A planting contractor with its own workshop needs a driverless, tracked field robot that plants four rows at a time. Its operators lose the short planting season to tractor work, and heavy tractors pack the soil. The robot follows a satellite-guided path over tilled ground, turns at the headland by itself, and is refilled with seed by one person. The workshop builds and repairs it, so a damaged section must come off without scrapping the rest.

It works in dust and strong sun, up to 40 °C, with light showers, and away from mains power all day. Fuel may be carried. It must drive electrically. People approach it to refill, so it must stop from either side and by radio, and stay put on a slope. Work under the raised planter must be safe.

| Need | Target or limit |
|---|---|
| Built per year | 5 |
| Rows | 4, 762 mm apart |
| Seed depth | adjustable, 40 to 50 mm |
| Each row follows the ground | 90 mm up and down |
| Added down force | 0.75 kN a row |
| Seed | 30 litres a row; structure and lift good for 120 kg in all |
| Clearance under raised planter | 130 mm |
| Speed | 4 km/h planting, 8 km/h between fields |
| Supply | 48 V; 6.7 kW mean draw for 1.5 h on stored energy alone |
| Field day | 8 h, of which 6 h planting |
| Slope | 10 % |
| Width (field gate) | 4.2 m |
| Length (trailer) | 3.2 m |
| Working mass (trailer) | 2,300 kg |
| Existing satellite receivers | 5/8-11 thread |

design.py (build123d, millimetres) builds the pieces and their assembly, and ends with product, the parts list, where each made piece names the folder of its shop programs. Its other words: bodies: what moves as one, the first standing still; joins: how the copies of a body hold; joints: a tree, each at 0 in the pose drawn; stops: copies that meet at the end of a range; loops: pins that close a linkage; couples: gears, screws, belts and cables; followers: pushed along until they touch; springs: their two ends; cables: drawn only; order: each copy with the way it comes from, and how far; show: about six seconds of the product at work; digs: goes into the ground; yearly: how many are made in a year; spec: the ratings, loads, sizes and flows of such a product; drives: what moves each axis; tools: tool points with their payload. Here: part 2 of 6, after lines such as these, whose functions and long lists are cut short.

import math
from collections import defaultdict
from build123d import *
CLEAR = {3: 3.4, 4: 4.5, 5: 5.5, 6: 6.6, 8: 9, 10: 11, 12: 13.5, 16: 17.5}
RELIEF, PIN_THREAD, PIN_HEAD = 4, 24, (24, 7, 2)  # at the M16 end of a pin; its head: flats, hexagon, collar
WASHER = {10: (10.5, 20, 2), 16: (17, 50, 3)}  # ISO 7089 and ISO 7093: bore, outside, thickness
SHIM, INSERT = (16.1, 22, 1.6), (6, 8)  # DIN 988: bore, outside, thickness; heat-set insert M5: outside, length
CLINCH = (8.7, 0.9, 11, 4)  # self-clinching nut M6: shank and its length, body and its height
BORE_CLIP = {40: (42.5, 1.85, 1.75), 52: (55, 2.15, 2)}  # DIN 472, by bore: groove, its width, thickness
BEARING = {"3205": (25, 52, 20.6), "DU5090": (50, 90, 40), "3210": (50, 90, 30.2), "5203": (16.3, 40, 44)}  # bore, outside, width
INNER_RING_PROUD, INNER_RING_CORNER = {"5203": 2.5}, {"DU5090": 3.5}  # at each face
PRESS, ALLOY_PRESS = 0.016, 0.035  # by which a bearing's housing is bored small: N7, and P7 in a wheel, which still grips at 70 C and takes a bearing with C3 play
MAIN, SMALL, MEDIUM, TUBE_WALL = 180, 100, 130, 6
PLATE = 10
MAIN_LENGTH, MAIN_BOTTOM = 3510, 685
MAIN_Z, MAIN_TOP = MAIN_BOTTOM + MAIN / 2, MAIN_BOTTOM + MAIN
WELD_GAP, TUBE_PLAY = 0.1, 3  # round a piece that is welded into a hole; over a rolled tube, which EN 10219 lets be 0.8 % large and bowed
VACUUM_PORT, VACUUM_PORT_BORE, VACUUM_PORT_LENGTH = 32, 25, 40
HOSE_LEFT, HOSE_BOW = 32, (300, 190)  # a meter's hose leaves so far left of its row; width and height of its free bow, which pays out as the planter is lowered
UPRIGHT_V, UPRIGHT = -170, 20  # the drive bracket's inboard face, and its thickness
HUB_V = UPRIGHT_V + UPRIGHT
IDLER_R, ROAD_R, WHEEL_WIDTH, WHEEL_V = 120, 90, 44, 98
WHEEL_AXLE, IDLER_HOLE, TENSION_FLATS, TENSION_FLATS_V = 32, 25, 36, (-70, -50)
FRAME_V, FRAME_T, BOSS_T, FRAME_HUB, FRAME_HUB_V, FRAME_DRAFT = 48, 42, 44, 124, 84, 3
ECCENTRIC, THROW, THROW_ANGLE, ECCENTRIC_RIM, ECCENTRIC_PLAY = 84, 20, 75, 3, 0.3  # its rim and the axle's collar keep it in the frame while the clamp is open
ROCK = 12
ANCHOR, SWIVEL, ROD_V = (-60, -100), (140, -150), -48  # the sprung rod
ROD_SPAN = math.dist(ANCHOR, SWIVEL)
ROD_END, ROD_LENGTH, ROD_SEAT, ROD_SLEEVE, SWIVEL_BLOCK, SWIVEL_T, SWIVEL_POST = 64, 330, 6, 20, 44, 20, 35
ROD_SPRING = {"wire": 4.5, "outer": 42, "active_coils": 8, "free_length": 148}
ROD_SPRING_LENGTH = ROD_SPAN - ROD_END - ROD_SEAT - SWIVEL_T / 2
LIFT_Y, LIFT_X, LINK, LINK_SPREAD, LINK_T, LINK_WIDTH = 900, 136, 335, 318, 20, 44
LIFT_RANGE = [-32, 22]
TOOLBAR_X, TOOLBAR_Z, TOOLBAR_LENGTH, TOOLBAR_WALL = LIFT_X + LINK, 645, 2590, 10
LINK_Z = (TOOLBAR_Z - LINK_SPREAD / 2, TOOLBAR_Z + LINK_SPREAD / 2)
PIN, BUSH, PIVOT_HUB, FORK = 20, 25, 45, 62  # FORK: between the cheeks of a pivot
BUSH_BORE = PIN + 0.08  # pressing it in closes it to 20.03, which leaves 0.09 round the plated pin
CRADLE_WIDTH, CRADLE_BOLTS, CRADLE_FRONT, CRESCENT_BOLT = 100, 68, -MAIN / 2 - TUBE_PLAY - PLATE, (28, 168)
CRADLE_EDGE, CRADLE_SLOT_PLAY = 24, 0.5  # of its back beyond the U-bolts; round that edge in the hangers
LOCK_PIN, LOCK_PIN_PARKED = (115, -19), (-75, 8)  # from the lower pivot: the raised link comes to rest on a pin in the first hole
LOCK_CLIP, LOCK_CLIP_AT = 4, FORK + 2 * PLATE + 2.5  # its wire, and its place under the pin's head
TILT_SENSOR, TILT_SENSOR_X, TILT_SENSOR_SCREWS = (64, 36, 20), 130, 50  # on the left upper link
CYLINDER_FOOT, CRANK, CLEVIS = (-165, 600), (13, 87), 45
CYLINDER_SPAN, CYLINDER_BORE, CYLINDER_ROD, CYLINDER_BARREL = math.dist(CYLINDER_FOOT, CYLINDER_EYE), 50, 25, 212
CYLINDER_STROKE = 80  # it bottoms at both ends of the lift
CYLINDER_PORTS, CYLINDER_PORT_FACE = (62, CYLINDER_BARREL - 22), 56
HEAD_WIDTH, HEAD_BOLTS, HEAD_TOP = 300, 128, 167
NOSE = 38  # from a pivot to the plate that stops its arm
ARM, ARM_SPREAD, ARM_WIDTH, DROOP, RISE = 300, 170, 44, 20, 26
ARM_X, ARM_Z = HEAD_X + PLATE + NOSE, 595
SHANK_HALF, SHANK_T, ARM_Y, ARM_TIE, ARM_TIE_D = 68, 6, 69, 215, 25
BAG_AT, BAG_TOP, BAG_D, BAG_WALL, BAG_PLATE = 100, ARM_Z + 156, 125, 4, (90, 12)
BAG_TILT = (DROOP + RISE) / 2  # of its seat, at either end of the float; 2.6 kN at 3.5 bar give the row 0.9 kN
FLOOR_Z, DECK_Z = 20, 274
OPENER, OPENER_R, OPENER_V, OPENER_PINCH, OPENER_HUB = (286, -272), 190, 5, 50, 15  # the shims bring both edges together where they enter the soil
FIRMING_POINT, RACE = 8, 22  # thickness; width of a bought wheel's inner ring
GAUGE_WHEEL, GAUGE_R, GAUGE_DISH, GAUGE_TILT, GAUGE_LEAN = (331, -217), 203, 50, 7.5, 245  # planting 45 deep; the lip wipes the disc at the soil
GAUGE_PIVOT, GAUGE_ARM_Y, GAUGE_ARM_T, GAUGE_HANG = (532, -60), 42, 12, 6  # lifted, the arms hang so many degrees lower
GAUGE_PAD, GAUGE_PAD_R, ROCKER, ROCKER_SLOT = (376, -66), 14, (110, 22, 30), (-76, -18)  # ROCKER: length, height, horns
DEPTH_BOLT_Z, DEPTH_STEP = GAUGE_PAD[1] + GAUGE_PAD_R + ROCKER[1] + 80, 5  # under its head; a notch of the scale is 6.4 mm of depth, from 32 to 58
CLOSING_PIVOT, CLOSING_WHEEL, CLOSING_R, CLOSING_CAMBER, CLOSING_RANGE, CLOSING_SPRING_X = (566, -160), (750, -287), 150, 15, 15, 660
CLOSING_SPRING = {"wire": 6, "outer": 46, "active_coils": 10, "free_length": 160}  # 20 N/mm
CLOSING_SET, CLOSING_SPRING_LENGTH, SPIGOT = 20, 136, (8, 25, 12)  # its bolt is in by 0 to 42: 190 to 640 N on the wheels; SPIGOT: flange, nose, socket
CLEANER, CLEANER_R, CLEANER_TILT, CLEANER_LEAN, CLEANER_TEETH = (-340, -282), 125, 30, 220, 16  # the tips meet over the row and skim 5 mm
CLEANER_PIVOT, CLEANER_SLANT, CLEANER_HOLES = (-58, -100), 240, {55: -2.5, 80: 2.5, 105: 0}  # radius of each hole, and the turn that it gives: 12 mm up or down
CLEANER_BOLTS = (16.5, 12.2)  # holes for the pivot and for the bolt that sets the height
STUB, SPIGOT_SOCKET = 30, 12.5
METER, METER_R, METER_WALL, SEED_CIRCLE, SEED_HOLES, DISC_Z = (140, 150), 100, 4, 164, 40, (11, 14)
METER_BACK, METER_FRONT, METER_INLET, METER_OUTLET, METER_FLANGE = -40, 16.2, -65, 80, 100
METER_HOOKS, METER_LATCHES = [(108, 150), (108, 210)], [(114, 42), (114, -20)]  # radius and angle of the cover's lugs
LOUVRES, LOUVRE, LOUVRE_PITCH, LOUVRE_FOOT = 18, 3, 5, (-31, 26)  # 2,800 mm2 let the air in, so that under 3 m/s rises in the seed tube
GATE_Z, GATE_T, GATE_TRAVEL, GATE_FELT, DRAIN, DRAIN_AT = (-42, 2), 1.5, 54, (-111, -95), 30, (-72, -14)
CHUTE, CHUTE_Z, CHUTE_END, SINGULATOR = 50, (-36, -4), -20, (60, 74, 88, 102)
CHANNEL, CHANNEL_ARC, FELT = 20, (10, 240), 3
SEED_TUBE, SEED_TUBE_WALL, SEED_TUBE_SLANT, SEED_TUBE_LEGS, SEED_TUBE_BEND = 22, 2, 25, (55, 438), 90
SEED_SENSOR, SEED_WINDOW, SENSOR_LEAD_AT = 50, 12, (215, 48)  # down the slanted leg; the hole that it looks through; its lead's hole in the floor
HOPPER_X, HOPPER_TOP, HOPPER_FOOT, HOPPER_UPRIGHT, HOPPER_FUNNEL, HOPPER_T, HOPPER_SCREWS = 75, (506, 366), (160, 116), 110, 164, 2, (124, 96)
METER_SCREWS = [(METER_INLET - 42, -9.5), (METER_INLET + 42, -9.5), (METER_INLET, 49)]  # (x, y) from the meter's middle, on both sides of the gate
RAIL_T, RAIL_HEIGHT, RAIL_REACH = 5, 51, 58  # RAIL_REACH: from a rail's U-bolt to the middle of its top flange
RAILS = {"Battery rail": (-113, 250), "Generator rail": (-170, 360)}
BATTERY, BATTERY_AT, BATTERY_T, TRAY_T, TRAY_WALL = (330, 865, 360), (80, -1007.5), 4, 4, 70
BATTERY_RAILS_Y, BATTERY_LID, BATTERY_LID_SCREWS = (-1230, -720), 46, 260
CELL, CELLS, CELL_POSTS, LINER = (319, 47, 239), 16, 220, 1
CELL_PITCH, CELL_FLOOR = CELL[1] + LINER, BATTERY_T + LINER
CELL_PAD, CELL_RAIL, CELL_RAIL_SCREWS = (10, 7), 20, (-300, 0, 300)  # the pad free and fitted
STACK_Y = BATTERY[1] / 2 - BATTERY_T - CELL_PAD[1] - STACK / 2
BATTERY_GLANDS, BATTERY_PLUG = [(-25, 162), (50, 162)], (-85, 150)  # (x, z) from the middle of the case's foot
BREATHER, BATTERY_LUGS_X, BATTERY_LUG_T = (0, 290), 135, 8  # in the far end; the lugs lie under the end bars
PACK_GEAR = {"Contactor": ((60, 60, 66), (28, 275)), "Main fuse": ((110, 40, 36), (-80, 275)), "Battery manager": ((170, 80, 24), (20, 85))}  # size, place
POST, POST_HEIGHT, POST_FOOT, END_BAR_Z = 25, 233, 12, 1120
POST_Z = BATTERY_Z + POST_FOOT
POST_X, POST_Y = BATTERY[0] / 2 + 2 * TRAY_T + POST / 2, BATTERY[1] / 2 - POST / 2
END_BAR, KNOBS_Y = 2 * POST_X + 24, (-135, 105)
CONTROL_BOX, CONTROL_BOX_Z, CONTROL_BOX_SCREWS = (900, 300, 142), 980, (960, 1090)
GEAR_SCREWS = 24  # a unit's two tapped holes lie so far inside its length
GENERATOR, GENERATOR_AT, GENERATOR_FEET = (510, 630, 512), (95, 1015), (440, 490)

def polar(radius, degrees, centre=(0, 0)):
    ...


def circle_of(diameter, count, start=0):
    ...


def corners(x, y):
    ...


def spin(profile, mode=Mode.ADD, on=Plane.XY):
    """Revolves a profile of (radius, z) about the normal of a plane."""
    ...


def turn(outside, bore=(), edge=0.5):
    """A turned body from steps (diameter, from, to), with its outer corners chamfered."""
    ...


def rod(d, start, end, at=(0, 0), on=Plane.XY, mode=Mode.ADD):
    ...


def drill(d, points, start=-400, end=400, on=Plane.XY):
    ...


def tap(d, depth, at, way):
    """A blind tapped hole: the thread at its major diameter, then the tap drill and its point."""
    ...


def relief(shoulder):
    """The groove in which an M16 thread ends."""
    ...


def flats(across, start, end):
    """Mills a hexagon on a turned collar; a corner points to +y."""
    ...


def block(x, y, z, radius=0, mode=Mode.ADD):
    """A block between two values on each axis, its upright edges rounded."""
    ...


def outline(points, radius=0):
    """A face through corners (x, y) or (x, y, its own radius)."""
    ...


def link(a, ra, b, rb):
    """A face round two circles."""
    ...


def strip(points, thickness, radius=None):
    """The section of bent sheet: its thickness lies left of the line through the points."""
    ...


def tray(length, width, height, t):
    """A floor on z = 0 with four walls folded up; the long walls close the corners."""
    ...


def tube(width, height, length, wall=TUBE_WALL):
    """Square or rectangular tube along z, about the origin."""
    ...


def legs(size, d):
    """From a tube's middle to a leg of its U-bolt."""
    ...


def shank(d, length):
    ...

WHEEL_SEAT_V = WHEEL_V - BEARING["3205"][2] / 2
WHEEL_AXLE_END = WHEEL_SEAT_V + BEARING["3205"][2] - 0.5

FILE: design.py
def make_wheel_axle(hexagon_on_it=False):
    """A 36 mm spanner on the front axle's hexagon, put in from under the machine, turns the eccentric."""
    seat, inner, outer, (start, end) = BEARING["3205"][0], FRAME_V - BOSS_T / 2, FRAME_V + BOSS_T / 2, TENSION_FLATS_V
    inboard = [(WHEEL_AXLE, -WHEEL_SEAT_V, inner - 6), (38, inner - 6, inner)]
    if hexagon_on_it:
        inner -= ECCENTRIC_PLAY
        inboard = [(WHEEL_AXLE, -WHEEL_SEAT_V, start), (TENSION_FLATS + 4, start, inner - 6), (54, inner - 6, inner)]
    with BuildPart() as part:
        turn([(seat, -WHEEL_AXLE_END, -WHEEL_SEAT_V), *inboard, (WHEEL_AXLE + 0.05, inner, outer), (WHEEL_AXLE - 0.5, outer + 1, WHEEL_SEAT_V), (seat, WHEEL_SEAT_V, WHEEL_AXLE_END)])
        if hexagon_on_it:
            flats(TENSION_FLATS, start, end)
        for s in (-1, 1):
            tap(10, 20, (0, 0, s * WHEEL_AXLE_END), (0, 0, -s))
    return part.part


def track_wheel(radius):
    """Its double-row bearing takes the side thrust of the belt's guide lugs, 125 N m in a turn; it lies between a shoulder and a circlip."""
    half, rim, (_, seat, width) = WHEEL_WIDTH / 2, 2 * radius - 36, BEARING["3205"]
    end, (groove, slot, _) = width / 2, BORE_CLIP[seat]
    turn([(2 * radius, -half, half)], [(rim, -half, -14), (48, -14, -end), (seat - ALLOY_PRESS, -end, end), (groove, end, end + slot), (seat - ALLOY_PRESS, end + slot, 15), (rim - 32, 15, 18), (rim, 18, half)], 1)


def make_bore_clip(bore):
    groove, _, thickness = BORE_CLIP[bore]
    with BuildPart() as part:
        turn([(groove, 0, thickness)], [(bore - 5, 0, thickness)], 0)
        block((0, 30), (-4, 4), (-1, 3), mode=Mode.SUBTRACT)
    return part.part


def make_idler():
    with BuildPart() as part:
        track_wheel(IDLER_R)
        drill(IDLER_HOLE, circle_of(116, 5, 70))
    return part.part


def make_road_wheel():
    with BuildPart() as part:
        track_wheel(ROAD_R)
    return part.part


WHEEL_CAP = 9


def make_wheel_cap():
    with BuildPart() as part:
        turn([(32, 0, 5.5), (54, 5.5, WHEEL_CAP + 5)], [(CLEAR[10], 0, WHEEL_CAP), (32, WHEEL_CAP, WHEEL_CAP + 5)], 0.8)
    return part.part


ROD_BALL, ANCHOR_FLATS = 21, 16


def make_rod_anchor():
    ball = ROD_V - ROD_BALL / 2
    with BuildPart() as part:
        turn([(16, UPRIGHT_V - 24, HUB_V), (40, HUB_V, ball - 8), (20, ball - 8, ball), (15.97, ball, ball + ROD_BALL)], edge=0.8)
        flats(TENSION_FLATS, ball - 8 - ANCHOR_FLATS, ball - 8)
        tap(10, 26, (0, 0, ball + ROD_BALL), (0, 0, -1))
    return part.part


def make_rod_end():
    """ISO 12240-4 rod end with an M16 socket along x."""
    with BuildPart() as part:
        rod(42, -7.5, 7.5)
        spin([(0, 15), (7, 15), (11, 30), (11, ROD_END - 8), (13.5, ROD_END - 8), (13.5, ROD_END), (8, ROD_END), (8, ROD_END - 28), (0, ROD_END - 28)], on=Plane.YZ)
        Sphere(14.35, mode=Mode.SUBTRACT)
    return part.part


def make_rod_ball():
    with BuildPart() as part:
        Sphere(14.3)
        rod(40, -ROD_BALL / 2, ROD_BALL / 2, mode=Mode.INTERSECT)
        drill(16, [(0, 0)])
    return part.part


def make_threaded_rod():
    with BuildPart() as part:
        turn([(16, -ROD_LENGTH, 0)], edge=0.6)
    return part.part


def swivel_travel(rock):
    """How far the swivel slides along the rod when the frame rocks nose up."""
    return math.dist(ANCHOR, polar(math.hypot(*SWIVEL), math.degrees(math.atan2(SWIVEL[1], SWIVEL[0])) - rock)) - ROD_SPAN


ROD_TRAVEL = round(-swivel_travel(ROCK))
ROCK_RANGE = [min((k / 100 for k in range(-2000, 2000)), key=lambda a: abs(swivel_travel(a) - end)) for end in (ROD_TRAVEL, -ROD_TRAVEL)]


def make_spring_seat():
    """Its nose guides the spring and stops the swivel."""
    with BuildPart() as part:
        nose = ROD_SEAT + ROD_SPRING_LENGTH - ROD_TRAVEL
        turn([(ROD_SPRING["outer"], 0, ROD_SEAT), (29, ROD_SEAT, nose)], [(16.5, 0, nose - 10), (ROD_SLEEVE + 0.1, nose - 10, nose)])
    return part.part


ROD_SLEEVE_LENGTH = SWIVEL_T + 2 * ROD_TRAVEL + 20


def make_rod_sleeve():
    with BuildPart() as part:
        turn([(ROD_SLEEVE - 0.1, 0, ROD_SLEEVE_LENGTH)], [(16.5, 0, ROD_SLEEVE_LENGTH)])
    return part.part


def coil(spring, length):
    with BuildPart() as part:
        turn([(spring["outer"], 0, length)], [(spring["outer"] - 2 * spring["wire"], 0, length)], 0)
    return part.part


def make_rod_spring():
    return coil(ROD_SPRING, ROD_SPRING_LENGTH)


def make_swivel_block():
    with BuildPart() as part:
        half = SWIVEL_BLOCK / 2
        block((-half, half + 14), (-half, half), (-SWIVEL_T / 2, SWIVEL_T / 2), 4)
        drill(ROD_SLEEVE + 0.5, [(0, 0)])
    return part.part


def make_swivel_post():
    start, inner, outer = ROD_V + SWIVEL_BLOCK / 2 + 14, FRAME_V - BOSS_T / 2, FRAME_V + BOSS_T / 2
    with BuildPart() as part:
        turn([(42, start, inner - 0.2), (SWIVEL_POST - 0.08, inner - 0.2, outer + 0.2), (16, outer + 0.2, outer + 0.2 + PIN_THREAD + WASHER[16][2])])
        relief(outer + WASHER[16][2] - 0.3)  # the washer is centred on the plain land before it
    return part.part


# ================================================================ planter lift
def make_toolbar():
    with BuildPart() as part:
        tube(MEDIUM, MAIN, TOOLBAR_LENGTH, TOOLBAR_WALL)
    return part.part


def make_cradle_back():
    half = legs(MAIN, 16)
    with BuildPart() as part:
        block((-CRADLE_BOLTS - CRADLE_EDGE, CRADLE_BOLTS + CRADLE_EDGE), (-half - CRADLE_EDGE, half + CRADLE_EDGE), (0, PLATE), 10)
        drill(CLEAR[16], corners(2 * CRADLE_BOLTS, 2 * half))
    return part.part


def make_cradle_floor():
    with BuildPart() as part:
        block((CRADLE_FRONT + PLATE, MAIN / 2), (-CRADLE_WIDTH / 2, CRADLE_WIDTH / 2), (-PLATE, 0))
    return part.part


def make_cradle_front():
    with BuildPart() as part:
        block((-CRADLE_WIDTH / 2, CRADLE_WIDTH / 2), (-MAIN / 2 - PLATE, MAIN / 2 + 42), (0, PLATE), 4)
    return part.part


def make_cylinder_lug():
    """The crescent in front of the main bar; its keel takes the cylinder's force into the cradle's floor. The origin is the cylinder's pin."""
    face, floor = CRADLE_FRONT - CYLINDER_FOOT[0], MAIN_BOTTOM - PLATE - CYLINDER_FOOT[1]
    with BuildPart() as part:
        extrude(outline([(face, 195, 0), (face, floor, 0), (240, floor, 0), (240, floor - 18, 10), (140, 31, 60), (25, 31, 6), (25, -25, 24), (-28, -25, 24), (-62, 85, 120), (-5, 195, 50)]), LINK_T)
        drill(PIN, [(0, 0)])
        drill(CLEAR[16], [CRESCENT_BOLT])
    return part.part


def make_cradle_ear():
    """The origin is the bolt through the crescent's upper end."""
    face = CRADLE_FRONT - CYLINDER_FOOT[0] - CRESCENT_BOLT[0]
    with BuildPart() as part:
        extrude(outline([(face, -40, 0), (face, 25, 0), (-22, 25, 20), (-22, -22, 20)]), PLATE)
        drill(CLEAR[16], [(0, 0)])
    return part.part


def make_lift_hanger():
    """Carries both links' pivots and the lock pin, and leaves room for the crank. It ties the cradle's floor to its back, which stands in the slot."""
    top, (x, z) = MAIN_BOTTOM - PLATE - LINK_Z[0], LOCK_PIN
    back, slot_front, slot_floor = MAIN / 2 + PLATE - LIFT_X, MAIN / 2 - CRADLE_SLOT_PLAY - LIFT_X, MAIN_Z - legs(MAIN, 16) - CRADLE_EDGE - CRADLE_SLOT_PLAY - LINK_Z[0]
    with BuildPart() as part:
        extrude(outline([(-222, top, 0), (-222, top - 45, 20), (-140, 20, 60), (-55, -38, 40), (x + 24, z - 24, 22), (x + 24, z + 20, 22), (15, 32, 30), (-50, 40, 30), (-50, 110, 30), (30, 110, 30),
                         (30, LINK_SPREAD + 25, 28), (back, LINK_SPREAD + 55, 0), (back, slot_floor, 0), (slot_front, slot_floor, 0), (slot_front, top, 0)]), PLATE)
        drill(PIN + 0.2, [(0, 0), (0, LINK_SPREAD), LOCK_PIN, LOCK_PIN_PARKED])
    return part.part


def make_lock_pin():
    """z = 0 lies on the hanger."""
    with BuildPart() as part:
        turn([(PIN - 0.3, -LOCK_CLIP_AT - 12, 0), (28, 0, 6), (20, 6, 20), (40, 20, 30)], edge=1.5)
        drill(LOCK_CLIP + 0.5, [(0, -LOCK_CLIP_AT)], on=Plane.YZ)
    return part.part


def make_lock_clip():
    """DIN 11024 spring cotter: the straight leg lies in the pin's cross hole, the bowed one round the pin."""
    side = (PIN - 0.3 + LOCK_CLIP) / 2 / math.cos(math.radians(30))  # the bow's two flanks touch the pin
    with BuildPart() as part:
        with BuildLine():
            FilletPolyline((-26, 0), (46, 0), (46, 22), (26, 22), polar(13, -30, (0, side)), (0, side), polar(13, 210, (0, side)), (-24, 15), radius=5)
        with BuildSketch(Plane.YZ.offset(-26)):
            Circle(LOCK_CLIP / 2)
        sweep()
    return part.part


def tilt_sensor_screws():
    return [(TILT_SENSOR_X + k * TILT_SENSOR_SCREWS / 2, 0) for k in (-1, 1)]


def make_tilt_sensor():
    """The origin is the link's pivot, on its face."""
    x, y, z = TILT_SENSOR
    with BuildPart() as part:
        block((TILT_SENSOR_X - x / 2, TILT_SENSOR_X + x / 2), (-y / 2, y / 2), (0, 6), 5)
        block((TILT_SENSOR_X - y / 2, TILT_SENSOR_X + y / 2), (-y / 2, y / 2), (0, z), 4)
        rod(12, z, z + 10, (TILT_SENSOR_X, 0))
        drill(CLEAR[5], tilt_sensor_screws())
    return part.part


def make_toolbar_cheek():
    with BuildPart() as part:
        x, reach = MEDIUM / 2 + 22, LINK_SPREAD / 2 + 30
        extrude(outline([(i * w, j * h) for i, j, order in ((1, 1, 1), (-1, 1, -1), (-1, -1, 1), (1, -1, -1)) for w, h in ((x, MAIN / 2 + 10), (24, reach))[::order]], 25), PLATE)
        wide, high = MEDIUM / 2 + WELD_GAP, MAIN / 2 + WELD_GAP  # it is pushed against two faces of the tube, and the weld fills the play at the others
        block((-wide, wide + 0.7 * TUBE_PLAY), (-high, high + 0.7 * TUBE_PLAY), (0, PLATE), 1.5 * TOOLBAR_WALL, Mode.SUBTRACT)
        drill(PIN + 0.2, [(0, k * LINK_SPREAD / 2) for k in (-1, 1)])
    return part.part


def lift_link(crank):
    with BuildPart() as part:
        with BuildSketch():
            with Locations((LINK / 2, 0)):
                Rectangle(LINK, LINK_WIDTH)
            with Locations((0, 0), (LINK, 0)):
                Circle(34)
            if crank:
                add(link((0, 0), 33, CRANK, 23))
                Polygon((0, 0), (130, 0), (130, LINK_WIDTH / 2), (30, 52), align=None)
                Polygon((0, 0), (0, -30), (60, -50), (130, -50), (LINK, -26), (LINK, 0), align=None)
        extrude(amount=LINK_T)
        drill(PIVOT_HUB + 2 * WELD_GAP, [(0, 0), (LINK, 0)])
        if crank:
            drill(PIN, [CRANK])
        else:
            drill(5, tilt_sensor_screws())
    return part.part


def make_upper_link():
    return lift_link(False)


def make_lower_link():
    return lift_link(True)


def sleeve(outside, bore, length):
    with BuildPart() as part:
        turn([(outside, -length / 2, length / 2)], [(bore, -length / 2, length / 2)])
    return part.part


def make_pivot_hub():
    return sleeve(PIVOT_HUB, BUSH, FORK - 2)


def make_pivot_bush():
    return sleeve(BUSH + 0.06, BUSH_BORE, FORK - 0.6)


def make_arm_bush():
    return sleeve(BUSH + 0.06, BUSH_BORE, PLATE + 1.4)


PIN_GRIPS = {"Pivot pin": FORK + 2 * PLATE + 0.4, "Cylinder pin": CLEVIS + 0.4, "Row pin": 2 * (ARM_Y + PLATE + 0.9)}


def make_pin(grip):
    """Its nut seats on the shoulder and leaves the pivot free."""
    across, height, collar = PIN_HEAD
    neck = -grip / 2 - collar
    with BuildPart() as part:
        turn([(across + 3, neck - height, neck), (30, neck, -grip / 2), (PIN - 0.08, -grip / 2, grip / 2), (16, grip / 2, grip / 2 + PIN_THREAD)], edge=0.7)
        flats(across, neck - height, neck)
        relief(grip / 2)
    return part.part


def clevis(way, depth):
    """A fork about the origin whose root lies that way along x."""
    extrude(outline([(-way * 20, -20, 19), (way * (depth + 9), -20, 0), (way * (depth + 9), 20, 0), (-way * 20, 20, 19)]), CLEVIS / 2, both=True)
    block(sorted((-way * 30, way * depth)), (-30, 30), (-LINK_T / 2 - 0.5, LINK_T / 2 + 0.5), mode=Mode.SUBTRACT)
    drill(PIN + 0.1, [(0, 0)])


PISTON_AT, PISTON = 94, 30


def make_cylinder_barrel():
    with BuildPart() as part:
        clevis(1, 39)
        rod(CYLINDER_BORE + 10, 46, CYLINDER_BARREL, on=Plane.YZ)
        block((CYLINDER_PORTS[0] - 14, CYLINDER_PORTS[1] + 14), (24, CYLINDER_PORT_FACE - 8), (-14, 14))  # its check valves hold the planter if a hose bursts
        for x in CYLINDER_PORTS:
            rod(20, 30, CYLINDER_PORT_FACE, (0, x), Plane.ZX)
        bottom = PISTON_AT + crank_stroke(LIFT_RANGE[1]) - 0.3
        rod(CYLINDER_BORE, bottom, bottom + CYLINDER_STROKE + PISTON, on=Plane.YZ, mode=Mode.SUBTRACT)
        drill(CYLINDER_ROD + 0.1, [(0, 0)], PISTON_AT, CYLINDER_BARREL, Plane.YZ)
    return part.part


def crank_stroke(lift):
    """How far the cylinder is out of its drawn length when the links stand at that angle."""
    return math.dist(CYLINDER_FOOT, polar(math.hypot(*CRANK), math.degrees(math.atan2(CRANK[1], CRANK[0])) + lift, (LIFT_X, LINK_Z[0]))) - CYLINDER_SPAN


def make_cylinder_rod():
    """The origin is its pin."""
    piston = PISTON_AT - CYLINDER_SPAN
    with BuildPart() as part:
        clevis(-1, 51)
        rod(CYLINDER_ROD, piston, -58, on=Plane.YZ)
        rod(CYLINDER_BORE - 0.1, piston, piston + PISTON, on=Plane.YZ)
    return part.part


# ================================================================ row unit
def make_head_plate():
    """The origin lies behind the toolbar's middle; the notch passes the cleaners."""
    half, low, notch = HEAD_WIDTH / 2, -legs(MAIN, 16) - 24, HEAD_BOLTS - 24
    with BuildPart() as part:
        extrude(outline([(-half, low), (-notch, low), (-notch, -MAIN / 2), (notch, -MAIN / 2), (notch, low), (half, low), (half, -low), (90, HEAD_TOP), (-90, HEAD_TOP), (-half, -low)], 8), PLATE)
        drill(CLEAR[16], corners(2 * HEAD_BOLTS, 2 * legs(MAIN, 16)))
    return part.part


def make_head_cheek():
    cap, top = BAG_TOP - ARM_Z, TOOLBAR_Z + HEAD_TOP - ARM_Z
    with BuildPart() as part:
        extrude(outline([(-NOSE, -30, 0), (28, -30, 26), (28, cap - 6, 12), (152, cap - 6, 6), (152, cap + 14, 8), (30, top, 30), (-NOSE, top, 0)]), PLATE)
        drill(PIN + 0.2, [(0, 0), (0, ARM_SPREAD)])
    return part.part


def make_bag_cap():
    half = SHANK_HALF - PLATE
    with BuildPart() as part:
        block((-55, 55), (-half, half), (0, SHANK_T))
        drill(CLEAR[12], [(0, 0)])
    return part.part


def make_bag_seat():
    with BuildPart() as part:
        block((-45, 45), (-ARM_Y, ARM_Y), (-SHANK_T, 0))
        drill(CLEAR[10], [(0, 0)])
    return part.part


BAG_FOOT = (ARM_X + BAG_AT * math.cos(math.radians(DROOP)), ARM_Z - BAG_AT * math.sin(math.radians(DROOP)))
BAG_HEIGHT = BAG_TOP - BAG_FOOT[1]


def make_air_bag():
    """Triple bellows and top plate, bent as the arms hang; the origin is the middle of the foot."""
    (d, t), top = BAG_PLATE, BAG_HEIGHT
    station = lambda k: Plane(Location((t * math.sin(math.radians(BAG_TILT)) * (1 - k) + 24 * k * (1 - k), 0, t + k * (top - 2 * t)), (0, BAG_TILT * (1 - k), 0)))
    with BuildPart() as part:
        for wall, mode in ((0, Mode.ADD), (BAG_WALL, Mode.SUBTRACT)):
            for plane in (Plane(Rot(0, BAG_TILT, 0)).offset(t), station(0.5), station(1)):
                with BuildSketch(plane):
                    Circle(d / 2 - 6 - wall)
            loft(ruled=True, mode=mode)
            for k in (1, 3, 5):
                plane, r, half = station(k / 6), BAG_D / 2 - wall, 21 - wall
                revolve(plane * (Plane.XZ * outline([(0, -half), (r, -half, half - 1), (r, half, half - 1), (0, half)])), Axis(plane.origin, plane.z_dir), mode=mode)
        rod(d, top - t, top)
        rod(12, top, top + 26)
        drill(6, [(0, 0)], top - t, top + 26)
    return part.part


def make_air_bag_foot():
    with BuildPart() as part:
        turn([(BAG_PLATE[0], 0, BAG_PLATE[1])], edge=1)
        drill(10, [(0, 0)], 0, BAG_PLATE[1] - 1)
    return part.part


def nose(drop, rise, way=0):
    """The end of an arm that points that way: two flats, which meet a plate NOSE in front of the pivot when it drops or rises so far."""
    return [polar(k * reach, angle + 90, polar(NOSE, angle)) for angle, k, order in ((180 - rise + way, -1, 1), (180 + drop + way, 1, -1)) for reach in (36, 8)[::order]]


def make_parallel_arm():
    half = ARM_WIDTH / 2
    with BuildPart() as part:
        with BuildSketch():
            Polygon(*nose(DROOP, RISE), (55, -half), (ARM, -half), (ARM, half), (55, half), align=None)
            with Locations((ARM, 0)):
                Circle(27)
        extrude(amount=PLATE)
        drill(BUSH, [(0, 0), (ARM, 0)])
    return part.part


def make_arm_tie():
    with BuildPart() as part:
        rod(ARM_TIE_D, -ARM_Y, ARM_Y)
    return part.part


SHANK_FRONT = -32


def make_shank_side():
    """Open to the rear, where the meter slides in; the depth bolt's head is read against the notches in its tail."""
    top, low, tail = DECK_Z, FLOOR_Z - 8, 400
    with BuildPart() as part:
        extrude(outline([(SHANK_FRONT, -158, 6), (15, -158, 15), (125, low, 30), (tail, low, 5), (tail, 68, 4), (230, 95, 30), (70, 95, 40), (70, top - 55, 40), (190, top - 35, 10), (190, top, 3), (SHANK_FRONT, top, 3)]), SHANK_T)
        drill(PIN + 0.2, [(0, 0), (0, ARM_SPREAD)])
        with BuildSketch():
            with Locations((tail, DEPTH_BOLT_Z)):
                with GridLocations(0, DEPTH_STEP, 1, 5):
                    Rectangle(2.4, 2.4, rotation=45)
        extrude(amount=SHANK_T, mode=Mode.SUBTRACT)
    return part.part


SHANK_INSIDE = SHANK_HALF - SHANK_T


def make_shank_front():
    with BuildPart() as part:
        block((-SHANK_INSIDE, SHANK_INSIDE), (-152, 125), (0, PLATE))
    return part.part


def make_shank_floor():
    tail = CLOSING_SPRING_X + 40
    with BuildPart() as part:
        extrude(outline([(85, -SHANK_INSIDE), (420, -SHANK_INSIDE), (tail, -50), (tail, 50), (420, SHANK_INSIDE), (85, SHANK_INSIDE)], 5), PLATE)
        drill(SEED_TUBE + 2 * WELD_GAP, [(METER[0] + METER_OUTLET, 0)])
        drill(14, [SENSOR_LEAD_AT])
        drill(16, [(GAUGE_PAD[0], 0)])
        drill(12, [(CLOSING_SPRING_X, 0)])
    return part.part


def seed_mouth(x):
    block((x - CHUTE / 2, x + CHUTE / 2), (-CHUTE_Z[1], -CHUTE_Z[0]), (-20, 20), 6, Mode.SUBTRACT)


def make_shank_deck():
    """The origin lies under the seed box's middle."""
    with BuildPart() as part:
        block((-100, 110), (-SHANK_HALF - 8, SHANK_HALF + 8), (0, SHANK_T), 6)
        seed_mouth(METER[0] + METER_INLET - HOPPER_X)
        drill(6, corners(*HOPPER_SCREWS))
        drill(CLEAR[5], [(METER[0] + x - HOPPER_X, y) for x, y in METER_SCREWS])
    return part.part


def make_opener_blade():
    with BuildPart() as part:
        x, z = OPENER
        extrude(outline([(95, FLOOR_Z, 0), (x - 42, z - 26, 26), (x + 38, z - 26, 4), (178, FLOOR_Z, 0)]), LINK_T)
    return part.part


def make_firming_point():
    """Runs between the discs ahead of the seed tube, and presses the furrow's floor flat."""
    x, z = OPENER
    with BuildPart() as part:
        extrude(outline([(x - 24, z - 26, 0), (x + 30, z - OPENER_R, 30), (x + 104, z - OPENER_R, 6), (x + 30, z - 26, 0)]), FIRMING_POINT)
    return part.part


def make_cleaner_arm():
    knee = polar(150, CLEANER_SLANT, CLEANER_PIVOT)
    with BuildPart() as part:
        with BuildSketch():
            add([link(CLEANER_PIVOT, 26, knee, 28), link(knee, 28, CLEANER, 24)])
        extrude(amount=LINK_T)
        drill(CLEANER_BOLTS[0], [CLEANER_PIVOT])
        drill(CLEANER_BOLTS[1], [polar(r, CLEANER_SLANT, CLEANER_PIVOT) for r in CLEANER_HOLES])
    return part.part


def make_cleaner_ear():
    """Each of its holes meets the arm's at another height of the wheels."""
    face, tip = SHANK_FRONT + 6, polar(max(CLEANER_HOLES), CLEANER_SLANT, CLEANER_PIVOT)
    with BuildPart() as part:
        extrude(outline([(face, CLEANER_PIVOT[1] + 34, 0), (CLEANER_PIVOT[0] - 14, CLEANER_PIVOT[1] + 28, 22), polar(32, 195, tip) + (18,), polar(32, 285, tip) + (18,), (face, -148, 0)]), PLATE)
        drill(CLEANER_BOLTS[0], [CLEANER_PIVOT])
        drill(CLEANER_BOLTS[1], [polar(r, CLEANER_SLANT + turn_by, CLEANER_PIVOT) for r, turn_by in CLEANER_HOLES.items()])
    return part.part

def make_tail_plate():
    """It begins under the shank's sides, so the backbone is nowhere only the floor."""
    x, z = CLOSING_PIVOT
    tail = CLOSING_SPRING_X + 30
    with BuildPart() as part:
        extrude(outline([(250, FLOOR_Z, 0), (285, -62, 30), (400, -104, 60), (x - 56, z - 52, 10), (x + 32, z - 40, 25), (x + 42, -40, 30), (tail, FLOOR_Z - 26, 5), (tail, FLOOR_Z, 0)]), PLATE)
        drill(PIN + 0.2, [CLOSING_PIVOT, GAUGE_PIVOT])
        block((GAUGE_PAD[0] - LINK_T / 2 - 0.4, GAUGE_PAD[0] + LINK_T / 2 + 0.4), ROCKER_SLOT, (0, PLATE), mode=Mode.SUBTRACT)
    return part.part


def make_tail_stop():
    with BuildPart() as part:
        block((-FORK / 2, FORK / 2), (-42, 50), (0, PLATE))
    return part.part


def make_gauge_arm():
    """Drawn at work, about its pivot: the pad bears under the rocker. Lifted, the horn meets the floor."""
    wheel, pad = (tuple(Vector(p) - Vector(GAUGE_PIVOT))[:2] for p in (GAUGE_WHEEL, GAUGE_PAD))
    elbow, floor = (pad[0], pad[1] - 20), FLOOR_Z - GAUGE_PIVOT[1]
    with BuildPart() as part:
        with BuildSketch():
            add([link((0, 0), 32, wheel, 24), link((0, 0), 32, elbow, GAUGE_PAD_R), link(elbow, GAUGE_PAD_R, pad, GAUGE_PAD_R)])
            add(Rot(0, 0, -GAUGE_HANG) * outline([(-14, 20), (28, -8), (52, floor, 3), (32, floor, 3)]))
        extrude(amount=GAUGE_ARM_T)
        drill(PIVOT_HUB + 2 * WELD_GAP, [(0, 0)])
    return part.part


GAUGE_BUSH = PIN_GRIPS["Row pin"] / 2 - FORK / 2 - PLATE - 0.6


def make_gauge_hub():
    return sleeve(PIVOT_HUB, BUSH, GAUGE_BUSH - 1.3)


def make_gauge_bush():
    return sleeve(BUSH + 0.06, BUSH_BORE, GAUGE_BUSH)


def make_depth_rocker():
    """Lies on both arms' pads. It rocks under the depth bolt as one wheel walks over a clod; the round tips of its horns run on the bolt."""
    half, height, horns = ROCKER[0] / 2, ROCKER[1], ROCKER[1] + ROCKER[2]
    with BuildPart() as part:
        with BuildSketch():
            right = [(half, 0, 2), (half, 14, 2), (25, height - 2, 3), (23, horns - 4, 0), (16, horns - 4, 0), (11, height - 3, 0)]
            add(outline([(-x, y, r) for x, y, r in right[::-1]] + right))
            with Locations((0, height - 10)):
                Circle(10)
            with Locations(*[(k * (16.5 / 2 + 7), horns - 7) for k in (-1, 1)]):
                Circle(7)
        extrude(amount=LINK_T)
    return part.part


def make_stub(length, mitre):
    """A wheel's stub: z = 0 is the middle of the mitred end that is welded, and the long side lies toward +x."""
    with BuildPart() as part:
        rod(STUB, -STUB, length)
        split(bisect_by=Plane((0, 0, 0), z_dir=(math.sin(math.radians(mitre)), 0, math.cos(math.radians(mitre)))))
        if length > 42:
            tap(16, 22, (0, 0, length), (0, 0, -1))
        else:
            drill(16, [(0, 0)])
    return part.part


def make_spring_spigot():
    """The closing spring's upper seat; the adjusting bolt's tip stands in its socket. z points down."""
    flange, nose, socket = SPIGOT
    with BuildPart() as part:
        turn([(CLOSING_SPRING["outer"], 0, flange), (32, flange, flange + nose)])
        drill(SPIGOT_SOCKET, [(0, 0)], 0, socket)
    return part.part


def make_closing_spring():
    return coil(CLOSING_SPRING, CLOSING_SPRING_LENGTH)


CLOSING_SEAT_Z = FLOOR_Z - CLOSING_SET - SPIGOT[0] - CLOSING_SPRING_LENGTH


def make_closing_arm():
    """The origin is its pivot; the tongue on its horn holds the spring."""
    x, z = CLOSING_WHEEL[0] - CLOSING_PIVOT[0], CLOSING_WHEEL[1] - CLOSING_PIVOT[1]
    horn, seat = CLOSING_SPRING_X - CLOSING_PIVOT[0], CLOSING_SEAT_Z - CLOSING_PIVOT[1]
    with BuildPart() as part:
        extrude(outline([*nose(0, CLOSING_RANGE), (15, -40, 20), (x - 16, z - 26, 24), (x + 28, z - 26, 20), (x + 28, z + 14, 24), (horn + 34, -24, 30), (horn + 28, seat), (horn + 12, seat), (horn + 10, seat + 18),
                         (horn - 10, seat + 18), (horn - 12, seat), (horn - 28, seat), (20, 38, 20)]), LINK_T)
        drill(PIVOT_HUB + 2 * WELD_GAP, [(0, 0)])
    return part.part


SEED_SENSOR_AT = polar(SEED_SENSOR, SEED_TUBE_SLANT - 90, (0, -SEED_TUBE_LEGS[0]))


def make_seed_tube():
    """From its mouth it runs down, then slants rearward between the discs."""
    upper, lower = SEED_TUBE_LEGS
    with BuildPart() as part:
        with BuildLine(Plane.XZ):
            FilletPolyline((0, 0), (0, -upper), polar(lower, SEED_TUBE_SLANT - 90, (0, -upper)), radius=SEED_TUBE_BEND)
        with BuildSketch():
            Circle(SEED_TUBE / 2)
            Circle(SEED_TUBE / 2 - SEED_TUBE_WALL, mode=Mode.SUBTRACT)
        sweep()
        drill(SEED_WINDOW, [SEED_SENSOR_AT], on=Plane.XZ)
    return part.part


def make_seed_sensor():
    """A fork that clips on the tube from behind, its lenses in the tube's windows; z runs along the tube."""
    r = SEED_TUBE / 2
    with BuildPart() as part:
        block((-8, r + 16), (-r - 4, r + 4), (-15, 15), 2)
        drill(SEED_TUBE, [(0, 0)])
        block((-9, 0), (0.5 - r, r - 0.5), (-15, 15), mode=Mode.SUBTRACT)
        for s in (-1, 1):
            rod(SEED_WINDOW - 0.2, s * (r - 0.8), s * (r + 1), on=Plane.XZ)
    return part.part


def make_planter_race():
    with BuildPart() as part:
        turn([(24, 0, RACE)], [(16.1, 0, RACE)], 0)
    return part.part


def make_opener_disc():
    """z = 0 is the stub's end; the blade is bevelled on the outside."""
    inner, end = -OPENER_HUB, RACE - 1
    with BuildPart() as part:
        spin([(19, inner), (OPENER_R, inner), (OPENER_R, inner + 0.5), (OPENER_R - 14, inner + 3.5), (50, inner + 3.5), (50, inner + 7), (30, inner + 9), (26, end), (12.05, end), (12.05, 1), (19, 1)])
        for at in circle_of(82, 6):
            rod(9, inner + 5, inner + 10, at)
    return part.part


def make_gauge_wheel():
    """z = 0 is the stub's end; the dish is open toward the disc, and the tread lies level on its tilted axle."""
    r, lip, end = GAUGE_R, -GAUGE_DISH, RACE - 1
    with BuildPart() as part:
        revolve(Plane.XZ * outline([(12.05, 1), (60, 1), (150, 8), (165, lip + 20), (r - 7, lip), (r, lip, 2), (r - 13, lip + 114, 24), (158, lip + 114, 6), (152, 16), (62, 9), (30, end), (12.05, end)]), Axis.Z)
        drill(62, circle_of(216, 6))
    return part.part


def make_closing_wheel():
    r, end = CLOSING_R, RACE - 1
    with BuildPart() as part:
        revolve(Plane.XZ * outline([(12.05, 1), (30, 1), (40, 7), (r - 34, 7), (r - 30, -2), (r, -2, 11), (r, 24, 11), (r - 30, 24), (r - 34, 15), (40, 15), (30, end), (12.05, end)]), Axis.Z)
    return part.part


CLEANER_T, CLEANER_HUB = 6, 64


def make_cleaner_wheel():
    pitch = 360 / CLEANER_TEETH
    with BuildPart() as part:
        with BuildSketch():
            Polygon(*[polar(r, pitch * (k + turn_by)) for k in range(CLEANER_TEETH) for r, turn_by in ((CLEANER_R - 32, 0), (CLEANER_R, 0.38), (CLEANER_R, 0.58), (CLEANER_R - 32, 0.72))], align=None)
        extrude(amount=CLEANER_T)
        drill(CLEANER_HUB + 2 * WELD_GAP, [(0, 0)])
    return part.part


def make_cleaner_hub(stock=0):
    """The soil presses it inward, so its shoulder is outboard; z = 0 is the stub's end."""
    (_, seat, width), proud = BEARING["5203"], INNER_RING_PROUD["5203"]
    (groove, slot, _), bore = BORE_CLIP[seat], seat - PRESS - stock
    with BuildPart() as part:
        turn([(CLEANER_HUB, -3, width + 1)], [(bore, -3, proud - slot), (groove, proud - slot, proud), (bore, proud, width - proud), (35, width - proud, width + 1)], 0.6)
    return part.part


def lug(radius, angle):
    return link(polar(METER_R - 2, angle), 10, polar(radius, angle), 7.5)


def make_meter_housing():
    """The chute ends low, so the pool stays under the wall's top. Lobes knock off doubles, and behind the wall the outlet narrows to the tube without a ledge."""
    r, outer, deck, floor, wall = METER_R, METER_R + METER_WALL, DECK_Z - METER[1], METER_BACK + METER_WALL, METER_OUTLET - 16
    flange, slide = (METER_INLET - METER_FLANGE / 2, METER_INLET + METER_FLANGE / 2), deck - 2
    with BuildPart() as part:
        rod(2 * outer, METER_BACK, METER_FRONT)
        block((METER_INLET - 29, METER_INLET + 29), (0, deck), (METER_BACK, METER_FRONT))
        block(flange, (deck - 22, deck), (GATE_Z[0] - 14, METER_FRONT))
        block((wall - 4, outer), (-outer - 2, 0), (METER_BACK, METER_FRONT))
        rod(DRAIN + 6, -outer - 2, -45, DRAIN_AT[::-1], Plane.ZX)
        for at in METER_LATCHES:
            extrude(Plane.XY.offset(METER_FRONT) * lug(*at), 18, dir=(0, 0, -1))
        for x, y in (polar(*at) for at in METER_HOOKS):
            block((x - 13, x + 16), (y - 10, y + 10), (METER_FRONT - 18, METER_FRONT))
            block((x - 13, x), (y - 10, y + 10), (METER_FRONT, METER_FRONT + 7))
            block((x - 7.8, x), (y - 10, y + 10), (METER_FRONT, METER_FRONT + 3.2), mode=Mode.SUBTRACT)
        with BuildSketch(Plane.XY.offset(floor)):
            Circle(r)
            with Locations(*[polar(r + 1, angle) for angle in SINGULATOR]):
                Circle(r + 1 - SEED_CIRCLE / 2 - 3, mode=Mode.SUBTRACT)
        extrude(amount=METER_FRONT - floor, mode=Mode.SUBTRACT)
        rod(2 * r, DISC_Z[0] - 0.6, METER_FRONT, mode=Mode.SUBTRACT)
        block((METER_INLET - 35, METER_INLET + CHUTE / 2 + 4), (CHUTE_END, 25), (floor, CHUTE_Z[1] + 3))
        block((METER_INLET - 29, METER_INLET + CHUTE / 2 + 4), (0, deck - 5), (floor, CHUTE_Z[1] + 3))
        block((METER_INLET - CHUTE / 2, METER_INLET + CHUTE / 2), (CHUTE_END, deck), CHUTE_Z, mode=Mode.SUBTRACT)
        drill(DRAIN, [DRAIN_AT[::-1]], -outer - 2, -45, Plane.ZX)
        block((wall - 2, r + 0.5), (-82, 22), (floor, -9))
        block((wall - 4, wall), (-81, 25), (floor, DISC_Z[0] - 0.6))
        for y, far in ((20, r), (-40, r), (-78, r - 6)):  # it reaches 1 mm behind the disc's face
            with BuildSketch(Plane.ZX.offset(y)):
                Polygon((-9, wall), (DISC_Z[0] + 1, wall), (DISC_Z[0] + 1, far), (-9, far), align=None)
        with BuildSketch(Plane.ZX.offset(-outer - 2)):
            with Locations((0, METER_OUTLET)):
                Circle(SEED_TUBE / 2 - SEED_TUBE_WALL - 0.5)
        loft(ruled=True, mode=Mode.SUBTRACT)
        with BuildSketch():
            with Locations(*[(LOUVRE_FOOT[0] + k * LOUVRE_PITCH, LOUVRE_FOOT[1]) for k in range(LOUVRES)]):
                Rectangle(LOUVRE, r, align=Align.MIN)
            Circle(SEED_CIRCLE / 2, mode=Mode.INTERSECT)
        extrude(amount=METER_BACK, mode=Mode.SUBTRACT)
        extrude(Plane.XY.offset(GATE_Z[0] - 0.3) * outline([(flange[0], slide - 2), (flange[0] + 2, slide), (flange[1] - 2, slide), (flange[1], slide - 2), (flange[1], deck), (flange[0], deck)]), GATE_Z[1] - GATE_Z[0] + 0.6, mode=Mode.SUBTRACT)
        block(GATE_FELT, (GATE_FELT_Y, deck), GATE_Z, mode=Mode.SUBTRACT)
        drill(22.5, [(0, 0)], METER_BACK, floor)
        drill(CLEAR[4], circle_of(32, 2), METER_BACK, floor)
        drill(INSERT[0], [polar(*at) for at in METER_LATCHES], METER_FRONT - INSERT[1])
        drill(CLEAR[5], [polar(*at) for at in METER_LATCHES], METER_FRONT - 12)
        drill(3.7, [(-y, x) for x, y in METER_SCREWS], deck - 20, deck, Plane.ZX)
    return part.part


GATE_Y = DECK_Z - METER[1] - 0.1 - GATE_T
GATE_FELT_Y = GATE_Y - 0.75 * FELT


def make_seed_gate():
    """Drawn open. Pushed in by its front tab, it shuts the seed off; the tabs stop it on the meter's flange."""
    front, rear = METER_INLET - METER_FLANGE / 2 - GATE_TRAVEL, METER_INLET + METER_FLANGE / 2
    with BuildPart() as part:
        extrude(Plane.XY.offset(GATE_Z[0]) * strip([(front, GATE_Y - 28), (front, GATE_Y), (rear, GATE_Y), (rear, GATE_Y - 12)], GATE_T), GATE_Z[1] - GATE_Z[0])
        block((METER_INLET - CHUTE / 2, METER_INLET + CHUTE / 2), (GATE_Y, GATE_Y + GATE_T), CHUTE_Z, mode=Mode.SUBTRACT)
    return part.part


def make_gate_felt():
    """Presses the gate against the deck, so that it stays where it is set."""
    with BuildPart() as part:
        block((GATE_Z[0] + 0.5, GATE_Z[1] - 0.5), (GATE_FELT[0] + 0.5, GATE_FELT[1] - 0.5), (0, FELT), 2)
    return part.part


def make_drain_plug():
    """z = 0 is the spout's mouth."""
    with BuildPart() as part:
        turn([(12, -24, -4), (DRAIN + 6, -4, 0), (DRAIN + 0.6, 0, 20)], edge=1)
    return part.part


METER_HOSE = (METER_R + 35, 20)  # radius and angle of the vacuum spigot's mouth; it points up, so that the hose rises gently ahead of the rear bar


def channel_face(width):
    with BuildSketch() as sketch:
        SlotArc(CenterArc((0, 0), SEED_CIRCLE / 2, *CHANNEL_ARC, mode=Mode.PRIVATE), width)
    return sketch.sketch


def make_vacuum_seal():
    """Soft felt on the cover; the disc presses it by a quarter."""
    with BuildPart() as part:
        extrude(channel_face(CHANNEL + 10), FELT)
        extrude(channel_face(CHANNEL), FELT, mode=Mode.SUBTRACT)
    return part.part


def make_meter_cover():
    """Its channel holds the vacuum behind the disc's holes, from the pool over the top to the outlet."""
    outer, r = METER_R + METER_WALL, SEED_CIRCLE / 2
    (mouth, slant), z = METER_HOSE, HOSE_LEFT
    spigot = Plane.YZ.rotated((0, 0, slant))
    with BuildPart() as part:
        rod(2 * outer, METER_FRONT, METER_FRONT + 3)
        for at in METER_HOOKS + METER_LATCHES:
            extrude(Plane.XY.offset(METER_FRONT) * lug(*at), 3)
        rod(44, METER_FRONT, METER_FRONT + 6)
        extrude(Plane.XY.offset(METER_FRONT) * channel_face(CHANNEL + 6), z + 18 - METER_FRONT)
        rod(VACUUM_PORT - 2, r - 6, mouth, (0, z), spigot)
        extrude(Plane.XY.offset(METER_FRONT) * channel_face(CHANNEL), z + 15 - METER_FRONT, mode=Mode.SUBTRACT)
        drill(VACUUM_PORT_BORE - 1, [(0, z)], r - 4, mouth, spigot)
        drill(38, [(0, 0)], METER_FRONT, METER_FRONT + 3)  # room for the disc's screw as the cover slides out of its hooks
        drill(CLEAR[5], [polar(*at) for at in METER_LATCHES])
    return part.part


def make_seed_disc():
    with BuildPart() as part:
        rod(2 * METER_R - 2, *DISC_Z)
        rod(22, -18, DISC_Z[0])
        with BuildSketch(Plane.XY.offset(-18)):
            Circle(5.15)
            with Locations((6.15, 0)):
                Rectangle(4, 12, mode=Mode.SUBTRACT)
        extrude(amount=24, mode=Mode.SUBTRACT)
        drill(CLEAR[4], [(0, 0)])
        drill(4.5, circle_of(SEED_CIRCLE, SEED_HOLES))
    return part.part


def make_meter_motor():
    with BuildPart() as part:
        turn([(36, METER_BACK - 74, METER_BACK - 34), (42, METER_BACK - 34, METER_BACK), (22, METER_BACK, METER_BACK + 3)], edge=1)
        drill(10.1, [(0, 0)], METER_BACK - 25, 0)
        drill(4, circle_of(32, 2), METER_BACK - 9, METER_BACK)
    return part.part


def make_meter_shaft():
    with BuildPart() as part:
        rod(10, METER_BACK - 25, 6)
        block((4, 6), (-6, 6), (-20, 6), mode=Mode.SUBTRACT)
        drill(4, [(0, 0)], -6, 6)
    return part.part


def make_tapping_screw(d, length):
    with BuildPart() as part:
        r = 0.95 * d
        spin([(0, 0.83 * d), (0.65 * r, 0.83 * d), (r, 0.48 * d), (r, 0), (d / 2, 0), (d / 2, 0.8 * d - length), (0.1 * d, -length), (0, -length)])
        for x, y in ((0.5 * d, 0.1 * d), (0.1 * d, 0.5 * d)):
            block((-x, x), (-y, y), (0.4 * d, d), mode=Mode.SUBTRACT)
    return part.part


def hopper_panel(k):
    """One wall of the seed box, standing at +x: an upright band, and the funnel folded in below it."""
    out, inside, wide, narrow = HOPPER_TOP[k] / 2, HOPPER_FOOT[k] / 2, HOPPER_TOP[1 - k] / 2, HOPPER_FOOT[1 - k] / 2
    slope = Vector(out - inside, 0, HOPPER_FUNNEL)
    straight = slope.length - HOPPER_T * math.tan(math.atan2(slope.X, slope.Z) / 2)
    half = narrow + (wide - narrow) * straight / slope.length
    with BuildPart() as part:
        extrude(Plane.XZ * strip([(out, HOPPER_FUNNEL + HOPPER_UPRIGHT), (out, HOPPER_FUNNEL), (inside, 0)], HOPPER_T), half, both=True)
        with BuildSketch(Plane((inside, 0, 0), slope, slope.cross(Vector(0, 1, 0)))):
            for s in (-1, 1):
                Polygon((-1, s * narrow), (0, s * narrow), (straight, s * half), (straight, s * (half + 1)), (-1, s * (half + 1)), align=None)
        extrude(amount=2 * HOPPER_T, both=True, mode=Mode.SUBTRACT)
    return part.part


def make_hopper_end():
    return hopper_panel(0)


def make_hopper_side():
    return hopper_panel(1)


def make_hopper_floor():
    with BuildPart() as part:
        block((-HOPPER_FOOT[0] / 2, HOPPER_FOOT[0] / 2), (-HOPPER_FOOT[1] / 2, HOPPER_FOOT[1] / 2), (0, 4))
        seed_mouth(METER[0] + METER_INLET - HOPPER_X)
        drill(CLEAR[6], corners(*HOPPER_SCREWS))
        drill(CLEAR[5], [(METER[0] + x - HOPPER_X, y) for x, y in METER_SCREWS])
    return part.part


HOPPER_LID = (HOPPER_TOP[0] + 18, HOPPER_TOP[1] + 18, 20)


def make_hopper_lid():
    with BuildPart() as part:
        tray(*HOPPER_LID, HOPPER_T)
    return part.part


def make_lid_trim():
    """Edge channel on the lid's skirt; the box presses its sponge bulb from 7 to 5, which seals it and holds the lid on."""
    x, y, z = HOPPER_LID[0] / 2, HOPPER_LID[1] / 2, HOPPER_LID[2]
    with BuildPart() as part:
        block((-x - 3, x + 3), (-y - 3, y + 3), (5, z + 3), 3)
        block((-x, x), (-y, y), (0, z), mode=Mode.SUBTRACT)
        block((-x + HOPPER_T, x - HOPPER_T), (-y + HOPPER_T, y - HOPPER_T), (10, z))
        block((-x + HOPPER_T + 7, x - HOPPER_T - 7), (-y + HOPPER_T + 7, y - HOPPER_T - 7), (0, z + 3), mode=Mode.SUBTRACT)
    return part.part


# ================================================================ battery
def rail(name, holes=()):
    """A Z section along x, its U-bolt's holes on y = 0."""
    start, end = RAILS[name]
    with BuildPart() as part:
        extrude(Plane.YZ.offset(start) * strip([(-20, 0), (34, 0), (34, RAIL_HEIGHT - RAIL_T), (RAIL_REACH + 22, RAIL_HEIGHT - RAIL_T)], RAIL_T), end - start)
        drill(CLEAR[12], [(k * legs(MAIN, 12), 0) for k in (-1, 1)])
        if holes:
            drill(CLEAR[8], holes)
    return part.part


def make_battery_rail():
    return rail("Battery rail")


def make_generator_rail():
    return rail("Generator rail", [(GENERATOR_AT[0] + k * GENERATOR_FEET[0] / 2, RAIL_REACH + 4) for k in (-1, 1)])


def channel(width, length, height, t):
    extrude(Plane.XZ * strip([(-width / 2, height), (-width / 2, 0), (width / 2, 0), (width / 2, height)], t), length / 2, both=True)


def make_battery_tray():
    with BuildPart() as part:
        channel(2 * POST_X - POST, BATTERY[1], TRAY_WALL, TRAY_T)
        drill(40, [(legs(MAIN, 12) - BATTERY_AT[0], y - BATTERY_AT[1]) for y in BATTERY_RAILS_Y])  # for the socket on the U-bolts' nuts
    return part.part


def make_battery_post():
    with BuildPart() as part:
        block((-POST / 2, POST / 2), (-POST / 2, POST / 2), (0, POST_HEIGHT))
        drill(8, [(0, END_BAR_Z - POST_Z)], on=Plane.XZ)
        drill(8, [(0, z - POST_Z) for z in CONTROL_BOX_SCREWS], on=Plane.YZ)
    return part.part


def make_battery_side_bar():
    with BuildPart() as part:
        block((-POST / 2, POST / 2), (POST / 2 - POST_Y, POST_Y - POST / 2), (-POST / 2, POST / 2))
        drill(8, [(y, 0) for y in KNOBS_Y], on=Plane.YZ)
    return part.part


def make_battery_end_bar():
    with BuildPart() as part:
        block((-END_BAR / 2, END_BAR / 2), (-POST / 2, POST / 2), (-POST / 2, POST / 2))
        drill(CLEAR[8], [(k * POST_X, 0) for k in (-1, 1)], on=Plane.XZ)
    return part.part


def make_clamp_lever(length):
    """Its M8 stud points to -z, its grip to +x."""
    with BuildPart() as part:
        turn([(22, 0, 24)], edge=2)
        shank(8, length)
        extrude(Plane.XY.offset(9) * link((0, 0), 7, (88, 0), 11), 14)
    return part.part


KNOB_STUD = POST_X + POST / 2 - BATTERY[0] / 2 + 6


def make_clamp_knob():
    with BuildPart() as part:
        shank(8, KNOB_STUD)
        rod(18, 0, 10)
        with BuildSketch(Plane.XY.offset(10)):
            Circle(20)
            with PolarLocations(23, 6):
                Circle(7, mode=Mode.SUBTRACT)
        extrude(amount=13)
    return part.part


BATTERY_LID_Z = BATTERY[2] - 26


def gear_screws(size, at):
    return [(at[0] + k * (size[0] - GEAR_SCREWS) / 2, at[1]) for k in (-1, 1)]


def make_battery_shell():
    """The floor and both ends; the end at -y carries the glands and the switchgear."""
    x, y, z = BATTERY
    with BuildPart() as part:
        extrude(Plane.YZ * strip([(-y / 2, z), (-y / 2, 0), (y / 2, 0), (y / 2, z)], BATTERY_T), x / 2 - BATTERY_T, both=True)
        drill(CLINCH[0], [(k * BATTERY_LID_SCREWS / 2, BATTERY_LID_Z) for k in (-1, 1)], -y, y, Plane.XZ)
        drill(32.5, BATTERY_GLANDS, 0, y, Plane.XZ)
        drill(16.3, [BATTERY_PLUG], 0, y, Plane.XZ)
        drill(16.3, [BREATHER], -y, 0, Plane.XZ)
        drill(CLEAR[5], [p for size, at in PACK_GEAR.values() for p in gear_screws(size, at)], 0, y, Plane.XZ)
    return part.part


def make_battery_side():
    half, top, corner = BATTERY[1] / 2, BATTERY[2], 2 * BATTERY_T
    with BuildPart() as part:
        extrude(outline([(-half, 0, corner), (half, 0, corner), (half, top), (-half, top)]), BATTERY_T)
        drill(CLEAR[6], [(STACK_Y + y, CELL_FLOOR + CELL[2] + CELL_RAIL / 2) for y in CELL_RAIL_SCREWS])
    return part.part


def make_battery_lug():
    """A hoist's hook takes it; in the rack, the end bar over it holds the battery down. The origin is its upper corner on the case."""
    with BuildPart() as part:
        extrude(outline([(0, 0, 0), (0, -70, 0), (46, -44, 16), (46, 0, 12)]), BATTERY_LUG_T)
        drill(22, [(23, -23)])
    return part.part
